**Background**
Builders of packaging, assembly and handling machines need a compact AC servo motor for axes that start, stop and hold position many times a minute. It must bolt into machines already laid out for the common 80 mm flange and run from an existing servo drive.

**Goals**
- 750 W continuous at 3000 rpm (2.39 N m), short peaks of 8.36 N m, top speed 6000 rpm.
- 392 N of side load at the middle of the shaft end together with 147 N of thrust either way, with a basic bearing life of 15,000 hours at 3000 rpm.
- Absolute angle known at switch-on, at least one million counts a turn, and a turn count kept while the drive is off.
- IP65, except at the lead plugs.
- 100,000 motors a year.

**Constraints**
- Flange 80 mm square; spigot 70 h7, 3 mm high; four holes for M5 socket screws on a 90 mm circle, tightened from behind.
- Shaft end 19 h6, ending 35 mm in front of the mounting face, with a 6 mm parallel key and an M5 centre thread.
- At most 110 mm behind the mounting face and 2.6 kg. The body stays inside the flange's square; the lead exits may stand up to 20 mm beyond it on one side, and the leads bend outside that.
- The drive gives three phases at a nominal 125 V, 3.8 A continuous and 13.3 A for about a second, and can weaken the field. It supplies the encoder with 5 V and a 3.6 V battery, and talks over RS-485 at 2.5 Mbit/s.
- Two leads end in Mini Universal MATE-N-LOK plugs, with 4 places for power and 9 for the encoder.
- Continuous duty in still air at 40 °C, on an aluminium plate of 250 x 250 x 6 mm.
- The maker builds small electric motors. Long-run tooling is accepted, but no mould or casting die may need more than one side slide.

---

**What the shaft and the drive ask**

The rated point is 2.39 N m x 314 rad/s = 750 W. At the peak, torque in proportion to current gives 2.39 x 13.3 / 3.8 = 8.36 N m, so the iron must not saturate much. The side load acts 17.5 mm in front of the mounting face. Heat can leave only through the housing and flange.

**Fitting a motor between four mounting screws**

1. *A fluted body.* The M5 screws sit on a 90 mm circle and must be reached from behind. A full square body would cover them. A round 80 mm tube over a 76 mm stator clears them but leaves 2 mm of wall, with no room for end screws. I take four flats joined by flutes, which gives eight lobes. Each lobe holds one M4 screw, from the front and the rear in turn. The flute's root lies 4.4 mm from the mounting screw's axis and the head's radius is 4.25 mm, so a centred head just passes.

2. *An extruded frame between two castings.* The fluted section is constant, so the frame is 6063-T6 extrusion, sawn and bored. Front plate and rear bracket have ribs, notches and bearing seats, which suit die-cast A380 with turned fits. The front screws sit in notches 4.6 mm deep, so their 4 mm heads stay 0.6 mm behind the mounting face. At the peak each carries 8.36 / (4 x 0.0413) = 51 N sideways, far below the friction of an M4 joint.

**Torque from 3.8 A**

3. *Ten poles on twelve teeth.* Eight poles on twelve teeth have a winding factor of 0.866; ten poles have 0.933, so each ampere gives 8 % more torque. Cogging also comes 60 times a turn instead of 24, and is smaller.

4. *Separate teeth.* In a one-piece stator the wire would enter through slot openings of 2.8 mm, and a winding needle would need slot room. Twelve separate segments are wound in the open, with 41 turns of 0.7 mm wire each, and then closed into a ring. Four coils in series make 164 turns a phase.

5. *Magnets.* The rated torque needs a fundamental gap field of 1.04 T: 2.39 / (1.5 x 5 x 5.37 A) = 0.059 Wb of linkage, over 153 effective turns, a 49 mm bore and a 38 mm stack. NdFeB arcs 3.5 mm thick across a 0.7 mm magnetic gap give about 1.03 T flat when hot, or 1.3 T in the fundamental. The surplus covers leakage and slot openings. Two rows set 3° apart, half the 6° cogging period, cancel most of the cogging and cost 1 % of torque.

6. *Holding the magnets.* At 6000 rpm the 126 g of magnets press on their sleeve with about 0.19 MPa. In 0.15 mm of stainless 304 that is 0.19 x 23.9 / 0.15 = 30 MPa. The sleeve leaves a running gap of 0.5 mm.

7. *Getting the heat out.* Copper loses 3 x 3.8² x 0.84 ohm = 36 W cold. Epoxy potting and silicone inserts under the coil ends lead heat to the steel, and the frame is shrunk onto that by 0.08 mm. At 95 °C the aluminium has grown 0.063 mm more than the steel, so 0.017 mm of grip remains at nominal size. Tolerances can use that up, so the fit must be reworked with them.

**Side load, thrust and a steady encoder gap**

8. *Bearings.* Their centres lie 13.5 and 71 mm behind the mounting face. The front one carries 392 x 88.5 / 57.5 = 603 N, the rear one 211 N. A 6004 in front (9.4 kN) lasts about 21,000 hours. A 6202 at the rear (7.65 kN) also takes the thrust and a 60 N preload, and lasts about 24,000 hours.

9. *Which bearing locates.* Fixed at the front, shaft and housing would drift apart by about 11e-6 x 68 mm x 75 K = 0.06 mm at the encoder disc. I fix the rear bearing, 10 mm from the disc, with a shoulder, a retainer and a circlip. The front one slides under a wave washer.

10. *Shaft.* C45, ground, with the seal's track hardened. Bending at the front bearing is 392 N x 31 mm = 12.2 N m, or 15 MPa in 20 mm. At peak torque the key presses on 22 x 2.7 mm of the keyway's side with 8.36 / 0.0077 = 1,090 N, or 18 MPa.

**Knowing the angle**

11. *Optical, not magnetic.* A magnet on the shaft's end gives one sine wave a turn, and a million counts would have to be split out of it. A glass disc with a track at 14.5 mm radius gives many periods. An emitter shines through it onto a detector board. Centring to 0.002 mm still leaves 28 arc seconds of error, so each motor stores a correction table. A ring magnet and sensors count turns on the battery; the boards' chips are not drawn.

**Leads that stay sealed and anchored**

12. *Exits on top.* Leaving at the rear would add length. Three phase pins rise from the star board through a window in the frame to the power cores. The encoder lead enters through the cover. Each lead has a crimped ring shut in a pocket of the cable block or lead cap, so a pull does not reach the joints. The earth core lies in a loop and comes taut last. The encoder cores have a service loop, so their plug can be handled with the cover off.

13. *Joints.* O-rings seal both frame ends and the cover, a lip seal the shaft, and a gasket, a grommet and a bush the leads.

**Making, at 100,000 a year**

- Die-cast A380, then turned and drilled: front plate, rear bracket.
- Extruded, bored, milled: frame.
- Stamped: 0.35 mm stator sheets, 0.5 mm rotor sheets (their flux is steady), end plates, retainer, disc spacer.
- Moulded PBT-GF30: encoder cover (one slide), cable block, lead cap, terminal holder, emitter holder. Moulded PPS-GF40: insulators, which stand the soldering of their pins.
- Moulded NBR: grommet and bush. Die-cut: polyester slot liners, silicone inserts and gasket.
- Turned: shaft, encoder hub. Sawn tube: sleeve.
- Etched FR4: star, detector and encoder boards.
- Bought: magnets, bearings, seals, glass disc, pins, plugs, screws.

**Assembly and service**

1. Bond, insulate and wind the segments; close the ring; solder on the star board.
2. Slide the stator into the hot frame on its dowel. Fit, seal and solder the terminal holder; pot the windings and plug the port.
3. Build the rotor, with its bearings and the rear bracket.
4. Screw on the front plate. Guide the rotor in on a mandrel through the empty seal seat, then press in the oil seal.
5. Solder the phase cores, screw down the earth lug and close the cable block.
6. Fit detector and hub; centre and cement the disc; fit the encoder board, plug and cover.
7. Run against a reference encoder; store the phase angle and error table.

The encoder opens with four screws. The potted stator is not repairable.

**Check against the brief**

- 750 W and 2.39 N m: to be tested, and by estimate just missed at 3000 rpm even with field weakening. The estimated voltage at full load is 128 V, slightly above the nominal 125 V. The drive must therefore be set to weaken the field from just below 3000 rpm. Of the 73.9 V a phase, the magnets and the copper take 66 + 3 = 69 V, and the reactance √(73.9² - 69²) = 26.5 V at right angles, or 7 ohm. On 125 V, or 72.2 V a phase, the 69 V must fall to √(72.2² - 26.5²) = 67.2 V, which takes 1.8 / 7 = 0.26 A. That leaves √(3.8² - 0.26²) = 3.79 A for torque, or about 2.38 N m. Warm copper and the seal's drag take more. Fewer turns on a longer stack must cut the reactance, and the winding can't be released until the motor has held 2.39 N m at 3000 rpm on 125 V and 3.8 A.
- 8.36 N m peak: to be tested, and doubtful. 18.8 A x 7 ohm / 1571 rad/s = 0.084 Wb joins the magnets' 0.059 at right angles, or 2.4 T in the teeth, beyond the steel's 2 T. The saturated torque must be worked out, and the teeth widened if it is short.
- 6000 rpm: to be tested; it relies on the drive weakening the field. That alone takes (132 - 72.2) / 14 ohm = 4.3 A, above the continuous 3.8 A, and less reactance raises it. This stays open until the buyer says how long 6000 rpm is held. Sleeve stress is 30 MPa, seal speed 6.3 m/s.
- Bearing life: met, about 21,000 hours at the worse bearing, against 15,000.
- Angle, counts, turn count and the serial link to the drive: to be tested, once the boards' chips, not in the model yet, are drawn.
- IP65: to be tested.
- Flange, shaft and plugs: met. Tightening from behind is not assured: the M5 heads pass the flutes by only 0.17 mm, but can sit 0.5 mm off centre in their 6 mm holes. The flutes' 7.5 mm radius must shrink.
- Length: met, 97.8 of 110 mm, over the cover's screw heads.
- Body inside the flange's square: met, at most 80 mm wide. Only the lead cap's seat stands 0.1 mm above it, on the side of the lead exits.
- Lead exits: met, 14.6 of 20 mm beyond the flange.
- Mass: met, 2.3 of 2.6 kg.
- One slide at most: met; only the encoder cover needs one.
- 100,000 a year: not shown. Cycle times for winding 1.2 million teeth and centring the discs must be worked out.
- Continuous duty at 40 °C: to be tested. The encoder board is estimated at 83 °C, and its connector allows 85 °C. An estimate can't settle 2 K, so a connector for more heat must be chosen.
- The power plug is rated 9 A continuous, so 13.3 A is allowable only as a short peak.

design.py (build123d, millimetres) builds the pieces and their assembly, and ends with product, the parts list, where each made piece names the folder of its shop programs. Its other words: bodies: what moves as one, the first standing still; joins: how the copies of a body hold; joints: a tree, each at 0 in the pose drawn; cables: drawn only; order: each copy with the way it comes from, and how far; show: about six seconds of the product at work; stands: false if it is held, hung or bolted down; mounted: what a wall, door or bench holds; in_place: wound, tied or threaded where it sits; carries: the load of its use; yearly: how many are made in a year; spec: the ratings, loads, sizes and flows of such a product; drives: what moves each axis; tools: tool points with their payload. Part 1 of 3:

FILE: design.py
"""AC servo motor: 750 W at 3000 rpm, 80 mm flange, keyed shaft, oil seal, absolute encoder, two leads.

Pieces on the motor's axis are drawn with z running rearward along it and y up; a size named ..._AT is a
distance behind the mounting face. The pieces on the motor's top are drawn with z up and y rearward.
"""
from functools import cache
from math import cos, radians, sin, sqrt, tan

from build123d import *


# Mounting face: the 80 mm servo flange, spigot 70 h7, four holes for M5 on a 90 mm circle
FLANGE, FLANGE_T, FLANGE_R, FLANGE_EDGE = 80, 8, 7, 0.6
SPIGOT_D, SPIGOT_H = 69.99, 3
MOUNT_CIRCLE, MOUNT_HOLE = 90, 6
FLANGE_BLEND, HEAD_SEAT_D = 1.5, 9  # the flutes take M5 socket heads, bare or on ISO 7092 washers
AXIS_HEIGHT = FLANGE / 2

# Fluted outline of the body
FRAME_W, LOBE, LOBE_R, FLUTE_R = 79.6, 26.5, 3.5, 7.5
FRAME_AT, BRACKET_AT, COVER_AT, BODY_L = 10, 76, 81.4, 95.4
FRAME_L, BRACKET_T, COVER_H = BRACKET_AT - FRAME_AT, COVER_AT - BRACKET_AT, BODY_L - COVER_AT
FLUTING_FROM, FLUTING_PITCH, FLUTING_COUNT, FLUTING_W, FLUTING_DEPTH = 17, 1.2, 5, 0.7, 0.25
LOBE_SCREW = (35, 22)
NOTCH_W, NOTCH_DEPTH = 8.2, 4.6  # on their as-cast seats, the screws' heads stay behind the mounting face
M4_CLEAR, M3_CLEAR, M25_CLEAR = 4.5, 3.4, 2.9
TAP_DRILL = {2: 1.6, 2.5: 2.05, 3: 2.5, 4: 3.3, 5: 4.2}
PITCH = {2: 0.4, 2.5: 0.45, 3: 0.5, 4: 0.7, 5: 0.8}
DRAFT, CORE_DRAFT, STOCK, LEAD_IN, CAST_R, MOULDED_PLAY = 1, 3, 0.5, 0.4, 0.8, 0.2

# Registers of the frame, each with an O-ring of 1 mm cord
FRONT_REGISTER, STATOR_D, REGISTER_L, REGISTER_PLAY, REGISTER_WALL = 75, 76, 3, 0.03, 3
GROOVE_W, GROOVE_DEPTH, RING_CORD = 1.4, 0.8, 1
RELIEF_W, RELIEF_DEPTH = 1, 0.15  # lets the stator sit on its shoulder
# Dowels ISO 2338 2 x 3 clock the stator in the frame and the encoder's hub on the shaft
DOWEL_D, DOWEL_L, DOWEL_DRILL, STATOR_DOWEL_AT, STATOR_DOWEL_OUT, HUB_DOWEL_R, HUB_DOWEL_OUT = 2, 3, 1.9, 59, 0.7, 5.2, 1.2

# Oil seal 20 x 40 x 7
SEAL_D, SEAL_W, SEAL_AT, SEAL_RIB_ANGLE = 40, 7, -2.8, -11
GARTER_D, GARTER_COIL, GARTER_DEPTH = 24.4, 1.1, 0.7
# Bearings 6004 and 6202 as bore, outside, width and inner ring
FRONT_BEARING, REAR_BEARING = (20, 42, 12, 27), (15, 35, 11, 21.4)
FRONT_BEARING_AT, REAR_BEARING_AT, SEAT_PLAY, JOURNAL_FIT = 7.5, 65.5, 0.02, 0.01
WASHER_GAP, WASHER_D, WASHER_BORE, WASHER_T, WASHER_BITE, WAVES = 2, 41.3, 34.5, 0.35, 0.3, 4
HUB_D, WEB_BORE, PLATE_FLOOR, PLATE_RIBS, PLATE_RIB_T, PLATE_RIB_TOP = 48, 33, 1, 8, 3, 9
SAVER_D, SAVER_FLOOR = 5.4, 3  # cored pockets in the lobes that have no screw
HUB_END = FRONT_BEARING_AT + FRONT_BEARING[2]

# Shaft end: 19 h6, keyway P9 to DIN 6885, centre hole M5 to DIN 332-D
SHAFT_D, SHAFT_OUT, SHAFT_STEP_AT, KEY_ANGLE = 18.99, 35, -4.5, 8
KEY_W, KEY_L, KEYWAY_W, KEYWAY_L, KEYWAY_FLOOR = 6, 22, 5.97, 25, 6
END_THREAD, END_THREAD_L, END_DRILL_L, END_CONE_D, END_CHAMFER = 5, 10, 14, 7.5, 0.5
COLLAR_D, CORE_SEAT_D, CORE_FIT, NECK_D, SHAFT_END_AT = 25, 22, 0.08, 20, 79  # the core's seat is knurled
CLIP_GROOVE_D, CLIP_GROOVE_W, CLIP_T, CLIP_D = 14.3, 1.1, 1, 19.5  # circlip DIN 471-15
PILOT_D, PILOT_L, TAIL_THREAD_L, TAIL_DRILL_L = 6, 4.5, 10.5, 12.5

# Stator: twelve laminated segments, x along the tooth
TEETH, STACK_AT, STACK_L, SHRINK_FIT = 12, 22, 38, 0.08
STATOR_SHEET, STATOR_SHEETS = 0.35, 107  # thin against eddy currents; bonding varnish lies between the sheets
STATOR_SHEET_PITCH, HALF_PITCH = (STACK_L - STATOR_SHEET) / (STATOR_SHEETS - 1), 180 / TEETH
STATOR_BORE, TOOTH_W, TIP_W, TIP_ROOT, TIP_SLOPE, SLOT_BOTTOM, SLOT_R = 49, 7, 10, 25.35, 65, 33.4, 0.5
BEAD_AT, BEAD_R, BEAD_PLAY = 36.3, 0.8, 0.02
PEG_AT, PEG_D, PEG_L = 35.4, 1.8, 2
KEY_NOTCH_W, KEY_NOTCH_DEPTH, KEY_NOTCH_R = 2.1, 0.8, 0.3
LINER_T, LINER_WING, LINER_FLAP, LINER_LAP = 0.2, 8.8, 1.9, 2
LINER_L = STACK_L + 2 * LINER_LAP
# Insulators on the tooth ends
SADDLE_H, SADDLE_R, BASE_T, BASE_R = 2.5, 0.5, 0.8, 37
GUIDE_H, GUIDE_T, GUIDE_W, INNER_GUIDE_H, INNER_GUIDE_T = 8, 1.3, 6.6, 6.5, 0.95
COIL_FROM, WINDOW_L, WINDOW_W = 25.6, 5.6, 5
PILLAR_W, PILLAR_H, COIL_PIN_D, COIL_PIN_L, COIL_PIN_DEPTH, PIN_BITE = 2.7, 6.5, 1, 8, 4, 0.15  # square pins, measured over their corners
# Coils: 41 turns of 0.7 mm copper, 0.73 over its enamel, in six nested layers
COPPER_D, WIRE_D, WIRE_PITCH, NESTING, LAYERS, WIRE_R = 0.7, 0.73, 0.8, 0.66, (8, 8, 8, 8, 4, 5), 1.1
FIRST_WIRE, START_LEAD_H, HOOK_TAIL = (32.8, 4.08), 2.9, 0.8
HOOK_R = (COIL_PIN_D + WIRE_D) / 2
COIL_END = (SLOT_BOTTOM + PILLAR_W / 2, FIRST_WIRE[1] + (len(LAYERS) - 1) * NESTING - HOOK_R)
COIL_START = (COIL_END[0], -COIL_END[1])
POTTING_AT, POTTING_BORE, POTTING_BAR, POTTING_CAP = 13.5, 49.2, 1.6, 2
STAR_D, STAR_BORE, BOARD_T, COIL_HOLE, FEED_HOLE = 74, 50, 1.6, 1.3, (0, 35.3)
STAR_AT = STACK_AT + STACK_L + GUIDE_H
# Phase terminals: three pins lie on the star board and stand up through the frame
PHASE_PITCH, PHASE_PIN_D, PHASE_PIN_L, PHASE_PIN_FROM = 3.5, 1.2, 21, 28
PHASE_PINS = {"V": PHASE_PITCH, "U": 0, "W": -PHASE_PITCH}
TERMINAL_AT = STAR_AT + BOARD_T + PHASE_PIN_D / 2
TERMINAL_L, TERMINAL_W, TERMINAL_T, BARRIER, BARRIER_H = 15, 6.4, 1.5, (1.1, 3.6), 5
TERMINAL_FLOAT = 0.5  # each way in the window, so that the pins follow the board at any height of the stack

# Rotor: two rows of ten surface magnets under a sleeve
POLES, CORE_D, MAGNET_T, MAGNET_SPAN, GLUE = 10, 40.5, 3.5, 33, 0.05
ROWS, MAGNET_PLAY, SKEW = 2, 0.2, 3  # the rows lie half a cogging period apart, so that their cogging cancels
SHEET = 0.5  # the core's flux is steady, so its sheets may be thicker than the stator's
ROW_L, SHEETS = STACK_L / ROWS, round(STACK_L / SHEET)
CORE_RIB_W, CORE_RIB_H, CORE_HOLE_CIRCLE, CORE_HOLE_D, CORE_HOLES = 0.9, 0.6, 31, 3, 5
END_PLATE_T, SLEEVE_D, SLEEVE_T = 1.5, 48, 0.15
MAGNET_D = CORE_D + 2 * (GLUE + MAGNET_T)
ROTOR_AT, ROTOR_L = STACK_AT - END_PLATE_T, STACK_L + 2 * END_PLATE_T

# Rear bracket
EAR_T, EAR_W = 2.5, 8.6
FLOOR_AT, BOSS_D, SHOULDER_BORE, CLAMP_GAP, DETECTOR_RIB_D = 79, 41, 27, 0.2, 4.4
RECESS_D, COVER_RING_CORD, COVER_STEP_W, COVER_STEP_DEPTH = 60.2, 1.5, 2, 1.15
RETAINER_D, RETAINER_T, RETAINER_CIRCLE, LUG_D, SUNK = 48.5, 3, 41, 6.8, 0.5
SINK_D = 6.72 + 2 * SUNK  # ISO 10642 M3, its head sunk below the floor
RETAINER_AT = REAR_BEARING_AT - RETAINER_T

# Encoder
HUB_FLANGE_D, HUB_FLANGE_T, HUB_NECK_D, HUB_H, HUB_PILOT_L, HUB_SEAT, HUB_PLAY = 16, 2.3, 10, 6.5, 4, 3, 0.02
DISC_D, DISC_T, SPACER_T, PUSH_RING_T, PUSH_RING_H, RING_MAGNET_D, RING_MAGNET_T = 34, 0.8, 0.5, 0.3, 0.9, 14, 2
DISC_PLAY, HUB_EDGE, HOLDER_BOSS_H = 0.2, 0.3, 2  # the play is the room in which the disc's track is centred before it is cemented
DISC_BORE = HUB_NECK_D + DISC_PLAY
DISC_AT = SHAFT_END_AT + HUB_FLANGE_T
TRACK_R, HEADER_R, HEADER_PITCH, HEADER_PIN, HEADER_HOLE, HEADER_RELIEF = 14.5, 20.4, 1.27, 0.4, 0.65, 7
DETECTOR_FROM, DETECTOR_TO, DETECTOR_W, DETECTOR_T, DETECTOR_SCREW = 10.5, 23, 17, 0.8, (-19.6, 5.8)
HOLDER_BORE, HOLDER_WALL, HOLDER_H, HOLDER_BOSS_R, HOLDER_BOSS_D, HOLDER_BOSS_ANGLE = 49, 1.5, 8, 24.6, 6.4, 30
HOLDER_PEG_D, HOLDER_PEG_L, HOLDER_PEG_ANGLES, ARM_H, ARM_GAP = 1.5, 1.5, (90, 330), 4, 7
EMITTER_D, EMITTER_H, EMITTER_LEADS, APERTURE = 4, 3, 2.54, 3
MAIN_D, MAIN_T, SOCKET = 56.4, 1.2, (15, -2)
SOCKET_SIZE, SOCKET_MOUTH, PLUG_BACK, SIGNAL_PITCH, SIGNAL_CORE_D = (9, 4.3, 2.9), (7.4, 2.8, 1.9), (8, 2.2, 2.7), 1, 0.8  # JST SH
LOOP_AT, LOOP_TURN = 91.8, -8  # service loop of the lead's cores, behind the board
HEADER_H, STRIP_H, STRIP_DEPTH, CONTACT_GRIP = 6, 4.3, 3.7, 0.04
DETECTOR_HOLE, MAIN_HOLE, EMITTER_HOLE = 2.2, 2.7, 0.8
MAIN_AT = FLOOR_AT + HOLDER_H

# Encoder cover
WALL, COVER_EDGE, COVER_NOTCH, COVER_EAR_T, COVER_STEP = 2.2, 1, 2.1, 4.3, (15.5, -29.5)
CHAMBER_D, RING_D, LIP_D, LIP_H, COVER_BOSS_D = 58, 63, 60, 1.8, 7.4
TUNNEL_D, TUNNEL_L, PAD_H, CAP_PILOT, BRIDGE_WALL = 9, 14, 0.3, 2.45, 1.65

# Cable block and its seals
BLOCK_AT, BLOCK_W, BLOCK_L, BLOCK_H, BLOCK_TOP_W, BLOCK_SHOULDER, BLOCK_R, BLOCK_WALL = 50, 46, 26, 14, 39, 7.5, 0.8, 1.8
BLOCK_SCREW, BLOCK_NOTCH_W, BLOCK_SEAT = (19, 12), 5.8, 7
DIMPLE_D, DIMPLE_DEPTH, DIMPLE_BACK = 2.5, 0.3, 8
GASKET_T, GASKET_GAP, GASKET_OVER, GASKET_WEB, GASKET_REAR_WEB, GASKET_EYE = 1, 0.8, 0.5, 3.2, 2, 4.6
POWER_D, POWER_HEIGHT, SIGNAL_D, CORE_WIRE_D = 8.5, 6, 8, 1.6
GROMMET_W, GROMMET_L, POCKET_L, SQUEEZE, SADDLE_RIB, STOP_D = 12.5, 4, 5.2, 0.3, 1.3, 5.2
CRIMP_L, CRIMP_BITE, CRIMP_PLAY, POWER_CRIMP_AF, SIGNAL_CRIMP_AF = 3, 0.5, 0.2, 10.5, 9.6  # rings on the leads' sheaths
CRIMP_FROM, CRIMP_POCKET_L = BLOCK_WALL + POCKET_L + SADDLE_RIB, CRIMP_L + 2 * CRIMP_PLAY
SADDLE = CRIMP_FROM + CRIMP_POCKET_L + SADDLE_RIB
WINDOW = (12.2, 5.2)  # way of the phase terminals through the frame
EARTH_AT, EARTH_ANGLE, LUG_T, LUG_L, STAR_WASHER_T = (14.5, 69.8), 245, 0.8, 9.5, 0.4
TOP = AXIS_HEIGHT + FRAME_W / 2
LUG_Z = TOP + STAR_WASHER_T

# Cap of the encoder lead
CAP_AT, CAP_L, CAP_H, CAP_FROM, CAP_TOP_FROM = 77, 18, 13, -11.5, -9.5
LEAD_AT, CAP_SCREWS, CAP_WELL_D, CAP_WELL, CAP_BOSS_D, CAP_HOLE = (5, 87.8), ((-5.6, 90.2), (15.6, 90.2)), 6, 2, 6.4, 3.2
BUSH_D, BUSH_NECK_D, BUSH_FOOT_H, BUSH_SQUEEZE, SHEATH_PAST = 12, 10.2, 3, 1.1, 3
BUSH_ROOM = CAP_H - BLOCK_WALL - CRIMP_L

# Potting port and blank labels
PORT_AT, PORT_D, PORT_SEAT_D, PORT_SEAT = 15, 3, 8, 0.8
PORT_DISH_D, PORT_DISH = 5.5, 0.3
LABEL_T, SIDE_LABEL, SIDE_LABEL_AT, NAMEPLATE, NAMEPLATE_AT = 0.1, (34, 18), 40, (35, 24), 45
# Lead plugs: Mini Universal MATE-N-LOK
PLUG_PITCH, PLUG_L, PLUG_NOSE, PLUG_RIM = 4.14, 23.7, 9.5, 0.75


# ---------------------------------------------------------------- helpers
def polar(radius, angle):
    return radius * cos(radians(angle)), radius * sin(radians(angle))


def turn(point, angle):
    c, s = polar(1, angle)
    return point[0] * c - point[1] * s, point[0] * s + point[1] * c


def pattern(point, count):
    return [turn(point, 360 / count * k) for k in range(count)]


def outline(corners):
    """A face through corners (x, y), or (x, y, radius) where they are rounded."""
    with BuildSketch() as sketch:
        with BuildLine():
            Polyline(*[corner[:2] for corner in corners], close=True)
        make_face()
        for x, y, *radius in corners:
            if radius:
                fillet(sketch.vertices().sort_by_distance((x, y, 0))[0], radius[0])
    return sketch.sketch


def section(corners):
    """A half section (radius, z) to revolve, or a front profile (x, z) to extrude."""
    return Plane.XZ * outline(corners)


def slope(height, angle):
    return height * tan(radians(angle))


def fluted(width, inset=0):
    """Corners of the body's outline: four flats, eight lobes, and a flute behind each mounting hole."""
    half, lobe = width / 2 - inset, LOBE - inset
    quarter = [(half, lobe, LOBE_R - inset), (lobe, lobe, FLUTE_R + inset), (lobe, half, LOBE_R - inset)]
    return [(*turn(corner, 90 * k), corner[2]) for k in range(4) for corner in quarter]


def notch(centre, width, reach=10):
    """A U round a screw at centre, open toward +x."""
    with BuildSketch() as sketch:
        with Locations((centre[0] + reach / 2, centre[1])):
            SlotCenterToCenter(reach, width)
    return sketch.sketch


def corner_step(x, y, radius):
    """All that lies right of x and below y, with its corner rounded."""
    return outline([(x, y, radius) if radius else (x, y), (x, -FLANGE), (FLANGE, -FLANGE), (FLANGE, y)])


def tapped(d, thread, depth):
    """Half section of a blind tapped hole that runs toward +z, with the drill's point."""
    r = TAP_DRILL[d] / 2
    return section([(0, 0), (d / 2, 0), (d / 2, thread), (r, thread), (r, depth), (0, depth + slope(r, 31))])


def blind(d, depth, drill=None):
    """Half section of a blind hole that runs toward +z, with the drill's point; a reamed one is drilled deeper."""
    r, step = (drill or d) / 2, [(drill / 2, depth), (drill / 2, depth + REAM_SHORT)] if drill else []
    corners = [(0, 0), (d / 2, 0), (d / 2, depth), *step]
    return section([*corners, (0, corners[-1][1] + slope(r, 31))])


def ring(outside, bore, height):
    with BuildPart() as part:
        with BuildSketch():
            Circle(outside / 2)
            Circle(bore / 2, mode=Mode.SUBTRACT)
        extrude(amount=height)
    return part.part


UP = (Align.CENTER, Align.CENTER, Align.MIN)
MOUNT_HOLES = pattern(polar(MOUNT_CIRCLE / 2, 45), 4)
FRONT_SCREWS = COVER_SCREWS = pattern(LOBE_SCREW, 4)
REAR_SCREW = (LOBE_SCREW[0], -LOBE_SCREW[1])
REAR_SCREWS = pattern(REAR_SCREW, 4)
RETAINER_SCREWS = pattern((RETAINER_CIRCLE / 2, 0), 3)
HOLDER_SCREWS = pattern(polar(HOLDER_BOSS_R, HOLDER_BOSS_ANGLE), 3)
HOLDER_PEGS = [polar((HOLDER_BORE + HOLDER_WALL) / 2, angle) for angle in HOLDER_PEG_ANGLES]
DETECTOR_SCREWS = [(DETECTOR_SCREW[0], side * DETECTOR_SCREW[1]) for side in (1, -1)]
HEADER_PINS = [(-HEADER_R + (column - 0.5) * HEADER_PITCH, (1.5 - row) * HEADER_PITCH) for row in range(4) for column in range(2)]
HEADER_NETS = ["+3V3", "SIN", "+3V3", "COS", "GND", "CLOCK", "GND", "DATA"]
EMITTER_PINS = [(-TRACK_R, side * EMITTER_LEADS / 2) for side in (1, -1)]
BLOCK_SCREWS = [(side * BLOCK_SCREW[0], BLOCK_SCREW[1]) for side in (1, -1)]
FRAME_TAP, FRAME_DRILL, BLOCK_TAP, BLOCK_DRILL = 8.6, 9.8, 4.9, 5.6  # depths
DETECTOR_TAP, DETECTOR_DRILL, REAM_SHORT, HUB_DOWEL_HOLE, HUB_DOWEL_DEPTH = 4, 4.8, 0.5, 2.05, 1.3


# ---------------------------------------------------------------- housing
def register(diameter, way):
    """Corners of a register with its O-ring groove, from its root at z = 0 toward way."""
    r, land = (diameter - REGISTER_PLAY) / 2, (REGISTER_L - GROOVE_W) / 2
    floor = diameter / 2 - GROOVE_DEPTH
    corners = [(r, 0), (r, land), (floor, land), (floor, land + GROOVE_W), (r, land + GROOVE_W),
               (r, REGISTER_L - LEAD_IN), (r - LEAD_IN, REGISTER_L)]
    return [(radius, way * z) for radius, z in corners]


@cache
def front_plate_blank():
    """The flange with its broken front edge, and behind it a land in the body's outline, which blends into its back."""
    with BuildPart() as land:
        with Locations((0, 0, FLANGE_EDGE)):
            Box(2 * FLANGE, 2 * FLANGE, FLANGE_T - FLANGE_EDGE, align=UP)
        extrude(Pos(0, 0, FLANGE_T) * outline(fluted(FRAME_W)), FRAME_AT + STOCK - FLANGE_T, dir=(0, 0, 1), taper=DRAFT)
        fillet(land.faces().filter_by(Plane.XY).sort_by(Axis.Z)[1].inner_wires()[0].edges(), FLANGE_BLEND)
        # Flat seats for the heads of the mounting screws
        with Locations(*[(x, y, FLANGE_T) for x, y in MOUNT_HOLES]):
            Cone(HEAD_SEAT_D / 2, HEAD_SEAT_D / 2 + slope(FRAME_AT, CORE_DRAFT), FRAME_AT, align=UP, mode=Mode.SUBTRACT)
    with BuildPart() as blank:
        with BuildSketch(Plane.XY.offset(FLANGE_EDGE)) as flange:
            RectangleRounded(FLANGE, FLANGE, FLANGE_R)
        extrude(amount=FRAME_AT + STOCK, taper=DRAFT)
        add(land.part, mode=Mode.INTERSECT)
        extrude(flange.sketch, -FLANGE_EDGE - STOCK, taper=45)
    return blank.part


@cache
def front_plate_casting():
    """The front plate as it leaves the die, with stock on its fitting faces."""
    lip, pocket = FRONT_REGISTER / 2 + STOCK, FRONT_REGISTER / 2 - REGISTER_WALL
    lip_end, web = FRAME_AT + REGISTER_L, FRONT_BEARING_AT - WASHER_GAP
    seal, seat, seal_floor = SEAL_D / 2 - STOCK, FRONT_BEARING[1] / 2 - STOCK, SEAL_AT + SEAL_W
    with BuildPart() as casting:
        add(front_plate_blank())
        # Spigot and register
        with Locations((0, 0, -SPIGOT_H)):
            Cone(SPIGOT_D / 2 + STOCK, SPIGOT_D / 2 + STOCK + slope(SPIGOT_H, CORE_DRAFT), SPIGOT_H, align=UP)
        with Locations((0, 0, FRAME_AT)):
            Cone(lip + slope(REGISTER_L, CORE_DRAFT), lip, REGISTER_L, align=UP)
        # Cored back, bearing hub and ribs
        revolve(section([(0, PLATE_FLOOR), (pocket - slope(lip_end - PLATE_FLOOR, CORE_DRAFT), PLATE_FLOOR, 1.5),
                         (pocket, lip_end), (0, lip_end)]), Axis.Z, mode=Mode.SUBTRACT)
        foot = HUB_D / 2 + slope(HUB_END - PLATE_FLOOR, 2)
        revolve(section([(0, 0), (foot + 2, 0), (foot + 2, PLATE_FLOOR), (foot, PLATE_FLOOR, 1.5), (HUB_D / 2, HUB_END), (0, HUB_END)]), Axis.Z)
        with BuildSketch(Plane.XY.offset(PLATE_FLOOR)):
            with PolarLocations((HUB_D / 2 + pocket) / 2, PLATE_RIBS, 180 / PLATE_RIBS):
                Rectangle(pocket - HUB_D / 2 + 2, PLATE_RIB_T)
        extrude(amount=PLATE_RIB_TOP - PLATE_FLOOR, taper=CORE_DRAFT)
        # Cored bores
        revolve(section([(0, -SPIGOT_H), (seal, -SPIGOT_H), (seal - 0.3, seal_floor - STOCK, CAST_R), (WEB_BORE / 2 - STOCK, seal_floor - STOCK),
                         (WEB_BORE / 2 - STOCK + 0.15, web + STOCK), (seat - 0.5, web + STOCK, CAST_R), (seat + 0.1, HUB_END), (0, HUB_END)]),
                Axis.Z, mode=Mode.SUBTRACT)
        with Locations(*[(x, y, SAVER_FLOOR) for x, y in REAR_SCREWS]):
            Cone(SAVER_D / 2 - slope(FRAME_AT - SAVER_FLOOR, CORE_DRAFT), SAVER_D / 2, FRAME_AT + STOCK - SAVER_FLOOR, align=UP, mode=Mode.SUBTRACT)
        # Notches for the screw heads, and cored holes
        for k in range(4):
            extrude(Rot(0, 0, 90 * k) * Pos(0, 0, -STOCK) * notch(LOBE_SCREW, NOTCH_W + 0.3), NOTCH_DEPTH + STOCK, taper=CORE_DRAFT, mode=Mode.SUBTRACT)
        with Locations(*[(x, y, NOTCH_DEPTH) for x, y in FRONT_SCREWS]):
            Cone(M4_CLEAR / 2 - 0.2, M4_CLEAR / 2 - 0.55, FRAME_AT + STOCK - NOTCH_DEPTH, align=UP, mode=Mode.SUBTRACT)
        with Locations(*[(x, y, -STOCK) for x, y in MOUNT_HOLES]):
            Cone(MOUNT_HOLE / 2 - 0.2, MOUNT_HOLE / 2 - 0.65, FLANGE_T + STOCK, align=UP, mode=Mode.SUBTRACT)
    return casting.part


def make_front_plate():
    seal, seat, spigot = SEAL_D / 2, (FRONT_BEARING[1] + SEAT_PLAY) / 2, SPIGOT_D / 2
    seal_floor, web = SEAL_AT + SEAL_W, FRONT_BEARING_AT - WASHER_GAP
    with BuildPart() as plate:
        add(front_plate_casting())
        # Mounting face and spigot
        revolve(section([(spigot - LEAD_IN, -SPIGOT_H), (FLANGE, -SPIGOT_H), (FLANGE, 0), (spigot, 0), (spigot, LEAD_IN - SPIGOT_H)]),
                Axis.Z, mode=Mode.SUBTRACT)
        # Joint face and register
        lip = [(r, FRAME_AT + z) for r, z in register(FRONT_REGISTER, 1)]
        revolve(section([*lip, (FLANGE, FRAME_AT + REGISTER_L), (FLANGE, FRAME_AT)]), Axis.Z, mode=Mode.SUBTRACT)
        # Seats of the oil seal and the bearing
        revolve(section([(0, -SPIGOT_H), (seal + LEAD_IN, -SPIGOT_H), (seal, LEAD_IN - SPIGOT_H), (seal, seal_floor), (WEB_BORE / 2, seal_floor),
                         (WEB_BORE / 2, web), (seat, web), (seat, HUB_END - LEAD_IN), (seat + LEAD_IN, HUB_END), (0, HUB_END)]),
                Axis.Z, mode=Mode.SUBTRACT)
        with Locations(Plane.YX), Locations(*[(y, x) for x, y in MOUNT_HOLES]):
            CounterSinkHole(MOUNT_HOLE / 2, MOUNT_HOLE / 2 + LEAD_IN, FLANGE_T, 90)
        with Locations(*FRONT_SCREWS):
            Cylinder(M4_CLEAR / 2, FRAME_AT, align=UP, mode=Mode.SUBTRACT)
    return plate.part


def frame_profile():
    """Corners of the extruded section: the body's outline, with a band of fine grooves along each edge of both sides."""
    half, corners = FRAME_W / 2, fluted(FRAME_W)
    middles = sorted(side * (FLUTING_FROM + k * FLUTING_PITCH) for side in (1, -1) for k in range(FLUTING_COUNT))
    grooves = [corner for y in middles for corner in ((half, y - FLUTING_W / 2), (half - FLUTING_DEPTH, y), (half, y + FLUTING_W / 2))]
    return [*grooves, *corners[:6], *[(-x, -y) for x, y in grooves], *corners[6:]]


def on_frame_top(x, behind):
    """The plane of a hole that goes down into the frame's top, x to the right as seen from the front."""
    return Plane((-x, FRAME_W / 2, behind - FRAME_AT), x_dir=(1, 0, 0), z_dir=(0, -1, 0))


def make_frame():
    front, bore, step = FRONT_REGISTER / 2, STATOR_D / 2, STACK_AT - FRAME_AT
    with BuildPart() as frame:
        extrude(outline(frame_profile()), FRAME_L, dir=(0, 0, 1))
        # Stator bore with its shoulder
        revolve(section([(0, 0), (front + LEAD_IN, 0), (front, LEAD_IN), (front, step), (bore + RELIEF_DEPTH, step),
                         (bore + RELIEF_DEPTH, step + RELIEF_W), (bore, step + RELIEF_W), (bore, FRAME_L - LEAD_IN),
                         (bore + LEAD_IN, FRAME_L), (0, FRAME_L)]), Axis.Z, mode=Mode.SUBTRACT)
        # Tapped holes in both ends
        ends = [Plane((x, y, 0)) for x, y in FRONT_SCREWS] + [Plane((x, y, FRAME_L), z_dir=(0, 0, -1)) for x, y in REAR_SCREWS]
        for plane in ends:
            revolve(plane * tapped(4, FRAME_TAP, FRAME_DRILL), Axis(plane.origin, plane.z_dir), mode=Mode.SUBTRACT)
        # Under the cable block: its two screws, the earth screw, the stator's dowel and the window
        for x, y in BLOCK_SCREWS:
            plane = on_frame_top(x, BLOCK_AT + y)
            revolve(plane * tapped(2.5, BLOCK_TAP, BLOCK_DRILL), Axis(plane.origin, plane.z_dir), mode=Mode.SUBTRACT)
        with BuildSketch(on_frame_top(*EARTH_AT)):
            Circle(3 / 2)
        with BuildSketch(on_frame_top(0, STATOR_DOWEL_AT)):
            Circle(DOWEL_D / 2)
        with BuildSketch(on_frame_top(0, TERMINAL_AT)):
            SlotOverall(*WINDOW)
        extrude(amount=8, mode=Mode.SUBTRACT)
        # Potting port in the underside
        with Locations(Plane((0, -FRAME_W / 2, PORT_AT - FRAME_AT), z_dir=(0, -1, 0))):
            CounterBoreHole(PORT_D / 2, PORT_SEAT_D / 2, PORT_SEAT, 4)
    return frame.part


WEB_FROM = REAR_BEARING_AT + REAR_BEARING[2] - BRACKET_AT
FLOOR = FLOOR_AT - BRACKET_AT
BOSS_END = REAR_BEARING_AT + CLAMP_GAP - BRACKET_AT


def bracket_ear(width):
    """The room round a bracket screw's head, open to the side and to the flute."""
    return corner_step(REAR_SCREW[0] - width / 2, REAR_SCREW[1] + width / 2, width / 2)


@cache
def rear_bracket_casting():
    """The rear bracket as it leaves the die, with stock on its fitting faces."""
    lip, pocket, seat = STATOR_D / 2 + STOCK, STATOR_D / 2 - REGISTER_WALL, REAR_BEARING[1] / 2 - STOCK
    back, tip = BRACKET_T + STOCK, BOSS_END - STOCK
    with BuildPart() as casting:
        extrude(Pos(0, 0, -STOCK) * outline(fluted(FLANGE)), back + STOCK, dir=(0, 0, 1), taper=DRAFT)
        with Locations((0, 0, -REGISTER_L)):
            Cone(lip, lip + slope(REGISTER_L, CORE_DRAFT), REGISTER_L, align=UP)
        # Cored front with the bearing boss, the retainer's lugs and the encoder's screw bosses
        revolve(section([(0, -REGISTER_L), (pocket, -REGISTER_L), (pocket - slope(REGISTER_L + WEB_FROM, 2 * CORE_DRAFT), WEB_FROM, 1), (0, WEB_FROM)]),
                Axis.Z, mode=Mode.SUBTRACT)
        root = BOSS_D / 2 + slope(WEB_FROM - tip, CORE_DRAFT)
        revolve(section([(0, tip), (BOSS_D / 2, tip), (root, WEB_FROM, CAST_R), (root + 1, WEB_FROM), (root + 1, FLOOR), (0, FLOOR)]), Axis.Z)
        for places, d in ((RETAINER_SCREWS, LUG_D), (DETECTOR_SCREWS, DETECTOR_RIB_D)):
            with Locations(*[(x, y, tip) for x, y in places]):
                Cone(d / 2, d / 2 + slope(WEB_FROM - tip, CORE_DRAFT), WEB_FROM - tip, align=UP)
        with BuildSketch(Plane.XY.offset(WEB_FROM)):
            with PolarLocations((HOLDER_BOSS_R + seat) / 2, len(HOLDER_SCREWS), HOLDER_BOSS_ANGLE):
                SlotCenterToCenter(HOLDER_BOSS_R - seat, HOLDER_BOSS_D)
        extrude(amount=-WEB_FROM - HOLDER_BOSS_H, taper=2 * CORE_DRAFT)
        # Cored bore and encoder recess
        recess = RECESS_D / 2 - STOCK
        revolve(section([(0, tip), (seat + 0.1, tip), (seat - 0.35, WEB_FROM - STOCK, CAST_R), (SHOULDER_BORE / 2 - STOCK, WEB_FROM - STOCK),
                         (SHOULDER_BORE / 2 - STOCK + 0.2, FLOOR + STOCK), (recess - 0.2, FLOOR + STOCK, CAST_R), (recess, back), (0, back)]),
                Axis.Z, mode=Mode.SUBTRACT)
        with Locations((-HEADER_R, 0, FLOOR - 1)):
            Cone(HEADER_RELIEF / 2 - 0.2, HEADER_RELIEF / 2, 1 + STOCK, align=UP, mode=Mode.SUBTRACT)
        # Thin ears under the heads of its screws
        for k in range(4):
            extrude(Rot(0, 0, 90 * k) * Pos(0, 0, back) * bracket_ear(EAR_W + 0.3), back - EAR_T, dir=(0, 0, -1), taper=CORE_DRAFT, mode=Mode.SUBTRACT)
    return casting.part


def make_rear_bracket():
    seat, recess = REAR_BEARING[1] / 2, RECESS_D / 2
    step = BRACKET_T - COVER_STEP_DEPTH
    with BuildPart() as bracket:
        add(rear_bracket_casting())
        # Joint face and register
        revolve(section([*register(STATOR_D, -1), (FLANGE, -REGISTER_L), (FLANGE, 0)]), Axis.Z, mode=Mode.SUBTRACT)
        # Boss end, bearing seat, encoder floor, step of the cover's O-ring and rear face
        revolve(section([(0, BOSS_END - 1), (recess, BOSS_END - 1), (recess, BOSS_END), (seat + LEAD_IN, BOSS_END), (seat, BOSS_END + LEAD_IN),
                         (seat, WEB_FROM), (SHOULDER_BORE / 2, WEB_FROM), (SHOULDER_BORE / 2, FLOOR), (recess, FLOOR), (recess, step),
                         (recess + COVER_STEP_W, step), (recess + COVER_STEP_W, BRACKET_T), (FLANGE, BRACKET_T), (FLANGE, BRACKET_T + 1),
                         (0, BRACKET_T + 1)]), Axis.Z, mode=Mode.SUBTRACT)
        with Locations(*REAR_SCREWS):
            Hole(M4_CLEAR / 2)
        with Locations(*COVER_SCREWS):
            Hole(3 / 2)
        # Holes of the retainer and the encoder
        with Locations(*[(x, y, FLOOR) for x, y in RETAINER_SCREWS]):
            CounterSinkHole(M3_CLEAR / 2, SINK_D / 2, counter_sink_angle=90)
        with Locations(*HOLDER_SCREWS):
            Hole(2.5 / 2)
        for x, y in DETECTOR_SCREWS:
            plane = Plane((x, y, FLOOR), z_dir=(0, 0, -1))
            revolve(plane * tapped(2, DETECTOR_TAP, DETECTOR_DRILL), Axis(plane.origin, plane.z_dir), mode=Mode.SUBTRACT)
        with Locations(*HOLDER_PEGS):
            Hole(HOLDER_PEG_D / 2 + 0.05)
    return bracket.part


def make_retainer():
    """Holds the rear bearing's outer ring against its shoulder"""
    with BuildPart() as retainer:
        with BuildSketch():
            Circle(RETAINER_D / 2)
            Circle(SHOULDER_BORE / 2, mode=Mode.SUBTRACT)
            with Locations(*RETAINER_SCREWS):
                Circle(3 / 2, mode=Mode.SUBTRACT)
        extrude(amount=RETAINER_T)
    return retainer.part


PAD_TOP = FRAME_W / 2 + PAD_H
PAD_CORNERS = [(-BLOCK_W / 2, 0), (-CAP_FROM, 0), (-CAP_FROM, CAP_AT + CAP_L - COVER_AT - COVER_EDGE), (-BLOCK_W / 2, CAP_AT + CAP_L - COVER_AT - COVER_EDGE)]
TUNNEL = (-LEAD_AT[0], LEAD_AT[1] - COVER_AT)
CAP_PILOTS = [(-x, y - COVER_AT) for x, y in CAP_SCREWS]


@cache
def cover_blank():
    """The cover's outside, still solid."""
    with BuildPart() as blank:
        extrude(outline(fluted(FRAME_W)), COVER_H, dir=(0, 0, 1), taper=DRAFT)
        fillet(blank.edges().group_by(Axis.Z)[-1], COVER_EDGE)
        # At the lower left lobe one screw sits deeper, on a step
        extrude(Pos(0, 0, COVER_H) * corner_step(*COVER_STEP, 3), COVER_H - COVER_EAR_T, dir=(0, 0, -1), taper=DRAFT, mode=Mode.SUBTRACT)
        # Level pad under the lead cap
        extrude(Plane.XZ.offset(-PAD_TOP) * outline(PAD_CORNERS), 1, dir=(0, -1, 0))
    return blank.part


@cache
def cover_pockets():
    """The cored room between the cover's skirt and its sealed ring"""
    depth = COVER_H - WALL
    with BuildPart() as pockets:
        loft([outline(fluted(FRAME_W, WALL)), Pos(0, 0, depth) * outline(fluted(FRAME_W, WALL + slope(depth, DRAFT)))], ruled=True)
        Cone(RING_D / 2, RING_D / 2 + slope(depth, DRAFT), depth, align=UP, mode=Mode.SUBTRACT)
        with Locations(*COVER_SCREWS):
            Cone(COVER_BOSS_D / 2, COVER_BOSS_D / 2 + slope(depth, DRAFT), depth, align=UP, mode=Mode.SUBTRACT)
        # Wall round the step, tied to the ring
        x, y = COVER_STEP[0] - WALL, COVER_STEP[1] + WALL
        step = outline([(x, y + 3), (x, -FLANGE), (FLANGE, -FLANGE), (FLANGE, y), (x + 5.2, y), (x + 5.2, y + 3)])
        extrude(Pos(0, 0, depth) * step, depth, dir=(0, 0, -1), taper=DRAFT, mode=Mode.SUBTRACT)
        # Bridges round the lead's tunnel and the cap's two screws
        for (x, z), d in [(TUNNEL, TUNNEL_D), *[(pilot, CAP_PILOT) for pilot in CAP_PILOTS]]:
            with BuildSketch(Plane.XY.offset(depth)):
                with Locations((x, FRAME_W / 2 - 8)):
                    Rectangle(d + 2 * BRIDGE_WALL + 0.2, 16)
            extrude(amount=max(0, z - d / 2 - WALL) - depth, taper=DRAFT, mode=Mode.SUBTRACT)
    return pockets.part


def cover_top_holes():
    """The tunnel of the lead and the pilots of the cap's screws"""
    with BuildPart() as holes:
        pilots = [((x, z), CAP_PILOT, PAD_TOP - sqrt((CHAMBER_D / 2 + WALL) ** 2 - x ** 2)) for x, z in CAP_PILOTS]
        for (x, z), d, length in [(TUNNEL, TUNNEL_D, TUNNEL_L), *pilots]:
            with Locations(Plane((x, PAD_TOP, z), z_dir=(0, -1, 0))):
                Cone(d / 2, d / 2 - slope(length, DRAFT / 2), length, align=UP)
    return holes.part


def make_encoder_cover():
    depth = COVER_H - WALL
    with BuildPart() as cover:
        add(cover_blank())
        add(cover_pockets(), mode=Mode.SUBTRACT)
        # Sealed chamber with the lip that centres the cover
        with Locations((0, 0, -LIP_H)):
            Cone(LIP_D / 2 - 0.1, LIP_D / 2, LIP_H, align=UP)
            Cone(CHAMBER_D / 2, CHAMBER_D / 2 - slope(depth + LIP_H, DRAFT), depth + LIP_H, align=UP, mode=Mode.SUBTRACT)
        # Notches over the bracket's screws
        for k in range(4):
            extrude(Rot(0, 0, 90 * k) * bracket_ear(EAR_W), COVER_NOTCH, dir=(0, 0, 1), taper=CORE_DRAFT, mode=Mode.SUBTRACT)
        with Locations(*COVER_SCREWS):
            Cone(M3_CLEAR / 2 + slope(COVER_H, DRAFT / 2), M3_CLEAR / 2, COVER_H, align=UP, mode=Mode.SUBTRACT)
        add(cover_top_holes(), mode=Mode.SUBTRACT)
    return cover.part


# ---------------------------------------------------------------- lead exits
def hood(left, top_left, length, height, inset=0):
    """A block with sloping shoulders, drafted all round; with inset, the room inside it."""
    right, top_right = BLOCK_W / 2 - inset, BLOCK_TOP_W / 2 - inset
    left, top_left, height = left + inset, top_left + inset, height - inset
    lean = slope(BLOCK_SHOULDER, DRAFT)
    with BuildPart() as body:
        extrude(outline([(left, inset, BLOCK_R), (right, inset, BLOCK_R), (right, length - inset, BLOCK_R), (left, length - inset, BLOCK_R)]),
                height, dir=(0, 0, 1), taper=DRAFT)
        for foot, top, out in ((right - lean, top_right, 1), (left + lean, top_left, -1)):
            shoulder = [(foot, BLOCK_SHOULDER), (foot + out, BLOCK_SHOULDER), (foot + out, height), (top, height)]
            extrude(section(shoulder), length, dir=(0, 1, 0), mode=Mode.SUBTRACT)
        chamfer(body.edges().filter_by(Axis.X).group_by(Axis.Z)[-1], LEAD_IN)
    return body.part


BLOCK_SIZE, CAP_SIZE = (-BLOCK_W / 2, -BLOCK_TOP_W / 2, BLOCK_L, BLOCK_H), (CAP_FROM, CAP_TOP_FROM, CAP_L, CAP_H)


def block_notches(width, height):
    """The outlines round the block's right and left screw, at that height."""
    right = Pos(0, 0, height) * notch(BLOCK_SCREW, width)
    return right, Pos(0, 2 * BLOCK_SCREW[1]) * Rot(0, 0, 180) * right


@cache
def block_blank():
    """The cable block's outside, still solid, with a notch in each shoulder for a screw."""
    with BuildPart() as blank:
        add(hood(*BLOCK_SIZE))
        for side in block_notches(BLOCK_NOTCH_W, BLOCK_H):
            extrude(side, BLOCK_H - BLOCK_SEAT, dir=(0, 0, -1), taper=DRAFT, mode=Mode.SUBTRACT)
        with Locations((0, DIMPLE_BACK, BLOCK_H - DIMPLE_DEPTH)):
            Cone(DIMPLE_D / 2 - DIMPLE_DEPTH, DIMPLE_D / 2, DIMPLE_DEPTH, align=UP, mode=Mode.SUBTRACT)
    return blank.part


def make_cable_block():
    room = BLOCK_H - BLOCK_WALL
    with BuildPart() as hollow:
        add(hood(*BLOCK_SIZE, BLOCK_WALL))
        for tower in block_notches(BLOCK_NOTCH_W + 2 * BLOCK_WALL, room):
            extrude(tower, room, dir=(0, 0, -1), taper=DRAFT, mode=Mode.SUBTRACT)
        with BuildSketch(Plane.XY.offset(room)):
            Rectangle(GROMMET_W + 2 * BLOCK_WALL, 2 * SADDLE)
        extrude(amount=-room, taper=DRAFT, mode=Mode.SUBTRACT)
    with BuildPart() as block:
        add(block_blank())
        add(hollow.part, mode=Mode.SUBTRACT)
        # Pocket of the grommet, longer than it so that the rubber can give
        with BuildPart(mode=Mode.SUBTRACT):
            with BuildSketch():
                with Locations((0, BLOCK_WALL + POCKET_L / 2)):
                    Rectangle(GROMMET_W, POCKET_L)
            extrude(amount=room, taper=DRAFT / 2)
            extrude(drafted_arch(GROMMET_W - 2 * SQUEEZE), BLOCK_L, dir=(0, 1, 0), mode=Mode.INTERSECT)
        # Pocket of the crimp ring: its two ribs take the lead's pull and push, its sides the twist
        with BuildSketch():
            with Locations((0, CRIMP_FROM + CRIMP_POCKET_L / 2)):
                Rectangle(POWER_CRIMP_AF + 2 * CRIMP_PLAY, CRIMP_POCKET_L)
        extrude(amount=room, taper=DRAFT / 2, mode=Mode.SUBTRACT)
        # Arch for the lead
        extrude(drafted_arch(POWER_D + 0.5), SADDLE + 1, dir=(0, 1, 0), mode=Mode.SUBTRACT)
        # A stop round each screw stands on the frame and sets the gasket's squeeze
        with Locations(*[(x, y, -GASKET_GAP) for x, y in BLOCK_SCREWS]):
            Cone(STOP_D / 2 - slope(GASKET_GAP, CORE_DRAFT), STOP_D / 2, GASKET_GAP, align=UP)
            Cone(M25_CLEAR / 2 + slope(BLOCK_SEAT, DRAFT), M25_CLEAR / 2, GASKET_GAP + BLOCK_SEAT, align=UP, mode=Mode.SUBTRACT)
    return block.part


def drafted_arch(width):
    """An arch round the power lead whose legs spread by the draft of a shut-off."""
    half = width / 2
    x, z = polar(half, CORE_DRAFT)
    foot = x + slope(POWER_HEIGHT + z, CORE_DRAFT)
    with BuildSketch(Plane.XZ) as sketch:
        with BuildLine():
            Polyline((-x, POWER_HEIGHT + z), (-foot, 0), (foot, 0), (x, POWER_HEIGHT + z))
            ThreePointArc((x, POWER_HEIGHT + z), (0, POWER_HEIGHT + half), (-x, POWER_HEIGHT + z))
        make_face()
    return sketch.sketch

def make_block_gasket():
    """Silicone of 30 Shore A, squeezed by a fifth."""
    half, back = BLOCK_W / 2 + GASKET_OVER, BLOCK_L
    inner, tower, front = half - GASKET_WEB, BLOCK_SCREW[0] - GASKET_EYE, CRIMP_FROM - GASKET_OVER
    right = [(tower, front, 1), (tower, BLOCK_SCREW[1] + GASKET_EYE, 1), (inner, BLOCK_SCREW[1] + GASKET_EYE, 1), (inner, back - GASKET_REAR_WEB, 1)]
    with BuildPart() as gasket:
        extrude(outline([(-half, -GASKET_OVER, 1), (half, -GASKET_OVER, 1), (half, back, 1), (-half, back, 1)]), GASKET_T, dir=(0, 0, 1))
        # Opening for the cores and the earth lug
        extrude(outline([*right, *[(-x, y, r) for x, y, r in right[::-1]]]), GASKET_T, dir=(0, 0, 1), mode=Mode.SUBTRACT)
        with Locations(*BLOCK_SCREWS):
            Hole(STOP_D / 2)
    return gasket.part


def make_power_grommet():
    """Squeezed between block and gasket, it seals the power lead"""
    with BuildPart() as grommet:
        extrude(drafted_arch(GROMMET_W), GROMMET_L, dir=(0, 1, 0))
        with BuildSketch(Plane.XZ):
            with Locations((0, POWER_HEIGHT)):
                Circle((POWER_D - SQUEEZE) / 2)
        extrude(amount=-GROMMET_L, mode=Mode.SUBTRACT)
    return grommet.part


def make_terminal_holder():
    """Covers the frame's window against the potting resin and is moulded round the three phase pins, with a barrier between each two"""
    with BuildPart() as holder:
        with BuildSketch():
            SlotOverall(TERMINAL_L, TERMINAL_W)
        extrude(amount=TERMINAL_T, taper=DRAFT)
        with BuildSketch():
            SlotOverall(*[size - 2 * TERMINAL_FLOAT for size in WINDOW])
        extrude(amount=(STATOR_D - FRAME_W) / 2, taper=DRAFT)
        chamfer(holder.edges().group_by(Axis.Z)[0], 0.3)
        with BuildSketch(Plane.XY.offset(TERMINAL_T)):
            with GridLocations(PHASE_PITCH, 0, 2, 1):
                Rectangle(*BARRIER)
        extrude(amount=BARRIER_H, taper=DRAFT / 2)
        with GridLocations(PHASE_PITCH, 0, len(PHASE_PINS), 1):
            Hole(PHASE_PIN_D / 2)
    return holder.part


CAP_LEAD = (LEAD_AT[0], LEAD_AT[1] - CAP_AT)
CAP_HOLES = [(x, y - CAP_AT) for x, y in CAP_SCREWS]


@cache
def cap_blank():
    """The lead cap's outside, still solid, with a well for each screw's head."""
    with BuildPart() as blank:
        add(hood(*CAP_SIZE))
        with Locations(*[(x, y, CAP_H - CAP_WELL) for x, y in CAP_HOLES]):
            Cone(CAP_WELL_D / 2, CAP_WELL_D / 2 + slope(CAP_WELL, CORE_DRAFT), CAP_WELL, align=UP, mode=Mode.SUBTRACT)
    return blank.part


def make_lead_cap():
    room = CAP_H - BLOCK_WALL
    with BuildPart() as hollow:
        add(hood(*CAP_SIZE, BLOCK_WALL))
        with Locations(CAP_LEAD):
            Cone(BUSH_D / 2 + 1.5, BUSH_D / 2 + 1.5 + slope(room, DRAFT / 2), room, align=UP, mode=Mode.SUBTRACT)
        # A band along the rear wall ties the screws' bosses to the bush's pocket, and a rib ties that to the front wall
        with BuildSketch(Plane.XY.offset(room)):
            with Locations((LEAD_AT[0], CAP_HOLES[0][1] + 2)):
                Rectangle(CAP_HOLES[1][0] - CAP_HOLES[0][0] + CAP_BOSS_D + 3, CAP_BOSS_D + 4)
            with Locations((LEAD_AT[0], BLOCK_WALL)):
                Rectangle(BUSH_D / 2, BUSH_D / 2)
        extrude(amount=-room, taper=DRAFT, mode=Mode.SUBTRACT)
    with BuildPart() as cap:
        add(cap_blank())
        add(hollow.part, mode=Mode.SUBTRACT)
        # Pocket of the bush, and above it that of the crimp ring, whose roof takes the lead's pull
        with Locations(CAP_LEAD):
            Cone(BUSH_D / 2 + slope(BUSH_ROOM, DRAFT / 2), BUSH_D / 2, BUSH_ROOM, align=UP, mode=Mode.SUBTRACT)
            Hole(SIGNAL_D / 2 + 0.25)
        with BuildSketch(Plane.XY.offset(BUSH_ROOM)):
            with Locations(CAP_LEAD):
                RegularPolygon((SIGNAL_CRIMP_AF + CRIMP_PLAY) / 2, 6, major_radius=False)
        extrude(amount=CRIMP_L, taper=DRAFT, mode=Mode.SUBTRACT)
        with Locations(*CAP_HOLES):
            Cone(CAP_HOLE / 2 + slope(CAP_H, DRAFT / 2), CAP_HOLE / 2, CAP_H, align=UP, mode=Mode.SUBTRACT)
    return cap.part


def make_lead_bush():
    """Its foot is squeezed onto the encoder lead's sheath, which runs right through it, and its neck presses the foot onto the cover"""
    height, bore = BUSH_ROOM + BUSH_SQUEEZE, (SIGNAL_D - SQUEEZE) / 2
    foot, neck = BUSH_D / 2 + SQUEEZE, BUSH_NECK_D / 2
    with BuildPart() as bush:
        revolve(section([(bore, 0), (foot + slope(BUSH_FOOT_H, DRAFT), 0), (foot, BUSH_FOOT_H), (neck, BUSH_FOOT_H + foot - neck),
                         (neck - slope(height, DRAFT / 2), height), (bore, height)]), Axis.Z)
    return bush.part


# ---------------------------------------------------------------- stator
TIP_EDGE = TIP_ROOT - (TIP_W - TOOTH_W) / 2 / tan(radians(TIP_SLOPE))


def make_stator_lamination():
    far = STATOR_D
    slot = [(0, TIP_W / 2), (TIP_EDGE, TIP_W / 2), (TIP_ROOT, TOOTH_W / 2, SLOT_R), (SLOT_BOTTOM, TOOTH_W / 2, SLOT_R), (SLOT_BOTTOM, far), (0, far)]
    sector, slots = outline([(0, 0), polar(far, -HALF_PITCH), polar(far, HALF_PITCH)]), outline(slot)
    floor, side = STATOR_D / 2 - KEY_NOTCH_DEPTH, KEY_NOTCH_W / 2
    key_notch = outline([(floor, -side, KEY_NOTCH_R), (far, -side), (far, side), (floor, side, KEY_NOTCH_R)])
    with BuildPart() as lamination:
        with BuildSketch():
            Circle((STATOR_D + SHRINK_FIT) / 2)
            Circle(STATOR_BORE / 2, mode=Mode.SUBTRACT)
            add(sector, mode=Mode.INTERSECT)
            add([slots, Rot(180, 0, 0) * slots], mode=Mode.SUBTRACT)
            # The bead locks into the next segment's groove
            with Locations(polar(BEAD_AT, HALF_PITCH)):
                Circle(BEAD_R)
            with Locations(polar(BEAD_AT, -HALF_PITCH)):
                Circle(BEAD_R + BEAD_PLAY, mode=Mode.SUBTRACT)
            with Locations((PEG_AT, 0)):
                Circle(PEG_D / 2, mode=Mode.SUBTRACT)
            # The top segment's notch runs on the frame's dowel
            add(key_notch, mode=Mode.SUBTRACT)
        extrude(amount=STATOR_SHEET)
    return lamination.part


@cache
def make_slot_liner():
    """An adhesive film folded twice: along the slot's bottom, the tooth's side and the tooth's tip.

    It runs past both ends of the stack and laps the insulators, which it holds square for winding.
    """
    side, inside = TOOTH_W / 2, SLOT_R - LINER_T
    along, across = polar(LINER_FLAP, 180 - TIP_SLOPE), polar(LINER_T, 90 - TIP_SLOPE)
    tip = (TIP_ROOT + along[0], side + along[1])
    corners = [(SLOT_BOTTOM, LINER_WING), (SLOT_BOTTOM - LINER_T, LINER_WING), (SLOT_BOTTOM - LINER_T, side + LINER_T, inside),
               (TIP_ROOT + slope(LINER_T, TIP_SLOPE / 2), side + LINER_T, inside), (tip[0] + across[0], tip[1] + across[1]), tip,
               (TIP_ROOT, side, SLOT_R), (SLOT_BOTTOM, side, SLOT_R)]
    with BuildPart() as liner:
        extrude(Pos(0, 0, -LINER_LAP) * outline(corners), LINER_L, dir=(0, 0, 1))
    return liner.part


COIL_MIDDLE = (COIL_FROM + SLOT_BOTTOM) / 2
LINER_SIDES = (Pos(), Pos(0, 0, STACK_L) * Rot(180, 0, 0))


@cache
def make_insulator():
    """Lies on a tooth's end, flush with its sides: a saddle with a window for the coil, a guide at each end of it, a peg, and two pillars for pins."""
    saddle, edge, start = TOOTH_W / 2, HALF_PITCH - 0.25, COIL_FROM - INNER_GUIDE_T
    with BuildPart() as insulator:
        with BuildSketch():
            Circle(BASE_R)
            with BuildLine():
                Polyline((SLOT_BOTTOM, -slope(SLOT_BOTTOM, edge)), polar(STATOR_D, -edge), polar(STATOR_D, edge), (SLOT_BOTTOM, slope(SLOT_BOTTOM, edge)),
                         close=True)
            make_face(mode=Mode.INTERSECT)
            with Locations(polar(BEAD_AT, HALF_PITCH), polar(BEAD_AT, -HALF_PITCH)):
                Circle(BEAD_R + 0.3, mode=Mode.SUBTRACT)
        extrude(amount=BASE_T)
        extrude(Plane.YZ.offset(start) * outline([(-saddle, 0), (saddle, 0), (saddle, SADDLE_H, SADDLE_R), (-saddle, SADDLE_H, SADDLE_R)]),
                SLOT_BOTTOM + GUIDE_T - start, dir=(1, 0, 0))
        with BuildSketch():
            with Locations((COIL_FROM - INNER_GUIDE_T / 2, 0)):
                Rectangle(INNER_GUIDE_T, TOOTH_W)
        extrude(amount=INNER_GUIDE_H, taper=DRAFT / 2)
        # The outer guide carries the star board; the coil's start lead leaves between it and a pillar
        with BuildSketch():
            with Locations((SLOT_BOTTOM + GUIDE_T / 2, 0)):
                Rectangle(GUIDE_T, GUIDE_W)
        extrude(amount=GUIDE_H, taper=DRAFT / 2)
        with BuildSketch():
            with Locations(COIL_START, COIL_END):
                Rectangle(PILLAR_W, PILLAR_W)
        extrude(amount=PILLAR_H, taper=DRAFT / 2)
        with Locations(*[(x, y, PILLAR_H) for x, y in (COIL_START, COIL_END)]):
            Hole((COIL_PIN_D - PIN_BITE) / 2, COIL_PIN_DEPTH)
        with Locations((COIL_MIDDLE, 0)):
            Box(WINDOW_L, WINDOW_W, SADDLE_H, align=UP, mode=Mode.SUBTRACT)
        with Locations((PEG_AT, 0, -PEG_L)):
            Cylinder((PEG_D - MOULDED_PLAY) / 2, PEG_L, align=UP)
        chamfer(insulator.edges().group_by(Axis.Z)[0], 0.3)
    return insulator.part


def make_heat_insert():
    """Fills the insulator's window and carries the coil end's heat to the tooth."""
    with BuildPart() as insert:
        with BuildSketch():
            RectangleRounded(WINDOW_L, WINDOW_W, 0.5)
        extrude(amount=SADDLE_H)
    return insert.part


def coil_path():
    """Corners (x, y, z, bend radius) of a coil's wire, from its hook round one pin to its hook round the other; the stack lies from z = 0."""
    (x, y), (pin_x, pin_y) = FIRST_WIRE, COIL_END
    rise, hook, lead = SADDLE_H + WIRE_D / 2 + 0.015, STACK_L + PILLAR_H + WIRE_D / 2 + 0.015, STACK_L + START_LEAD_H
    near, far = pin_x - HOOK_R, pin_x + HOOK_R
    path = [(near, HOOK_TAIL - pin_y, hook, 0), (near, -pin_y - HOOK_R, hook, HOOK_R), (far, -pin_y - HOOK_R, hook, HOOK_R),
            (far, -y, hook, WIRE_R), (far, -y, lead, WIRE_R), (x, -y, lead, WIRE_R), (x, -y, -rise, WIRE_R)]
    for layer, turns in enumerate(LAYERS):
        way = 1 if layer % 2 else -1
        side, end, radius = y + layer * NESTING, rise + layer * WIRE_PITCH, WIRE_R + layer * NESTING
        if layer:
            x -= way * WIRE_PITCH / 2
        for _ in range(turns):
            path += [(x, side, path[-1][2], radius), (x, side, STACK_L + end, radius)]
            x += way * WIRE_PITCH
            path += [(x, -side, STACK_L + end, radius), (x, -side, -end, radius)]
    x, side = path[-4][:2]
    return [*path[:-3], (x, side, hook, WIRE_R), (far, side, hook, HOOK_R), (far, pin_y - HOOK_R, hook, HOOK_R),
            (pin_x - HOOK_TAIL, pin_y - HOOK_R, hook, 0)]


def coil_wire():
    """The wire runs straight over the tooth's ends and steps on to the next turn in the two corners."""
    corners = coil_path()
    points = [Vector(corner[:3]) for corner in corners]
    edges, at = [], points[0]
    for before, corner, after, (*_, radius) in zip(points, points[1:], points[2:], corners[1:]):
        ends = []
        for run in (before - corner, after - corner):
            step = Vector(run.X if run.length > TOOTH_W else 0, 0, 0)
            way = (run - step).normalized()
            ends.append((corner + way * radius + step / 2, way))
        (start, back), (end, ahead) = ends
        centre, step = start + ahead * radius, end - start - (ahead - back) * radius
        turning = [centre - ahead * u - back * v + step * angle / 90 for angle in range(0, 91, 15) for u, v in [polar(radius, angle)]]
        bend = Edge.make_spline(turning, [-back, ahead]) if step.length > 0.01 else Edge.make_tangent_arc(start, -back, end)
        edges += [Edge.make_line(at, start), bend] if (start - at).length > 0.01 else [bend]
        at = end
    return Wire([*edges, Edge.make_line(at, points[-1])])


def make_coil():
    with BuildPart() as coil:
        with BuildSketch(Plane(coil_path()[0][:3], z_dir=(0, -1, 0))):
            Circle(WIRE_D / 2)
        sweep(path=coil_wire())
    return coil.part


COIL_PINS = pattern(COIL_START, TEETH) + pattern(COIL_END, TEETH)
TOOTH_ANGLES = [2 * HALF_PITCH * k for k in range(TEETH)]


def make_star_board():
    """Drops over the 24 coil pins and joins them into a three-phase star."""
    with BuildPart() as board:
        with BuildSketch():
            Circle(STAR_D / 2)
            Circle(STAR_BORE / 2, mode=Mode.SUBTRACT)
            with Locations(*COIL_PINS, FEED_HOLE):
                Circle(COIL_HOLE / 2, mode=Mode.SUBTRACT)
        extrude(amount=BOARD_T)
    return board.part
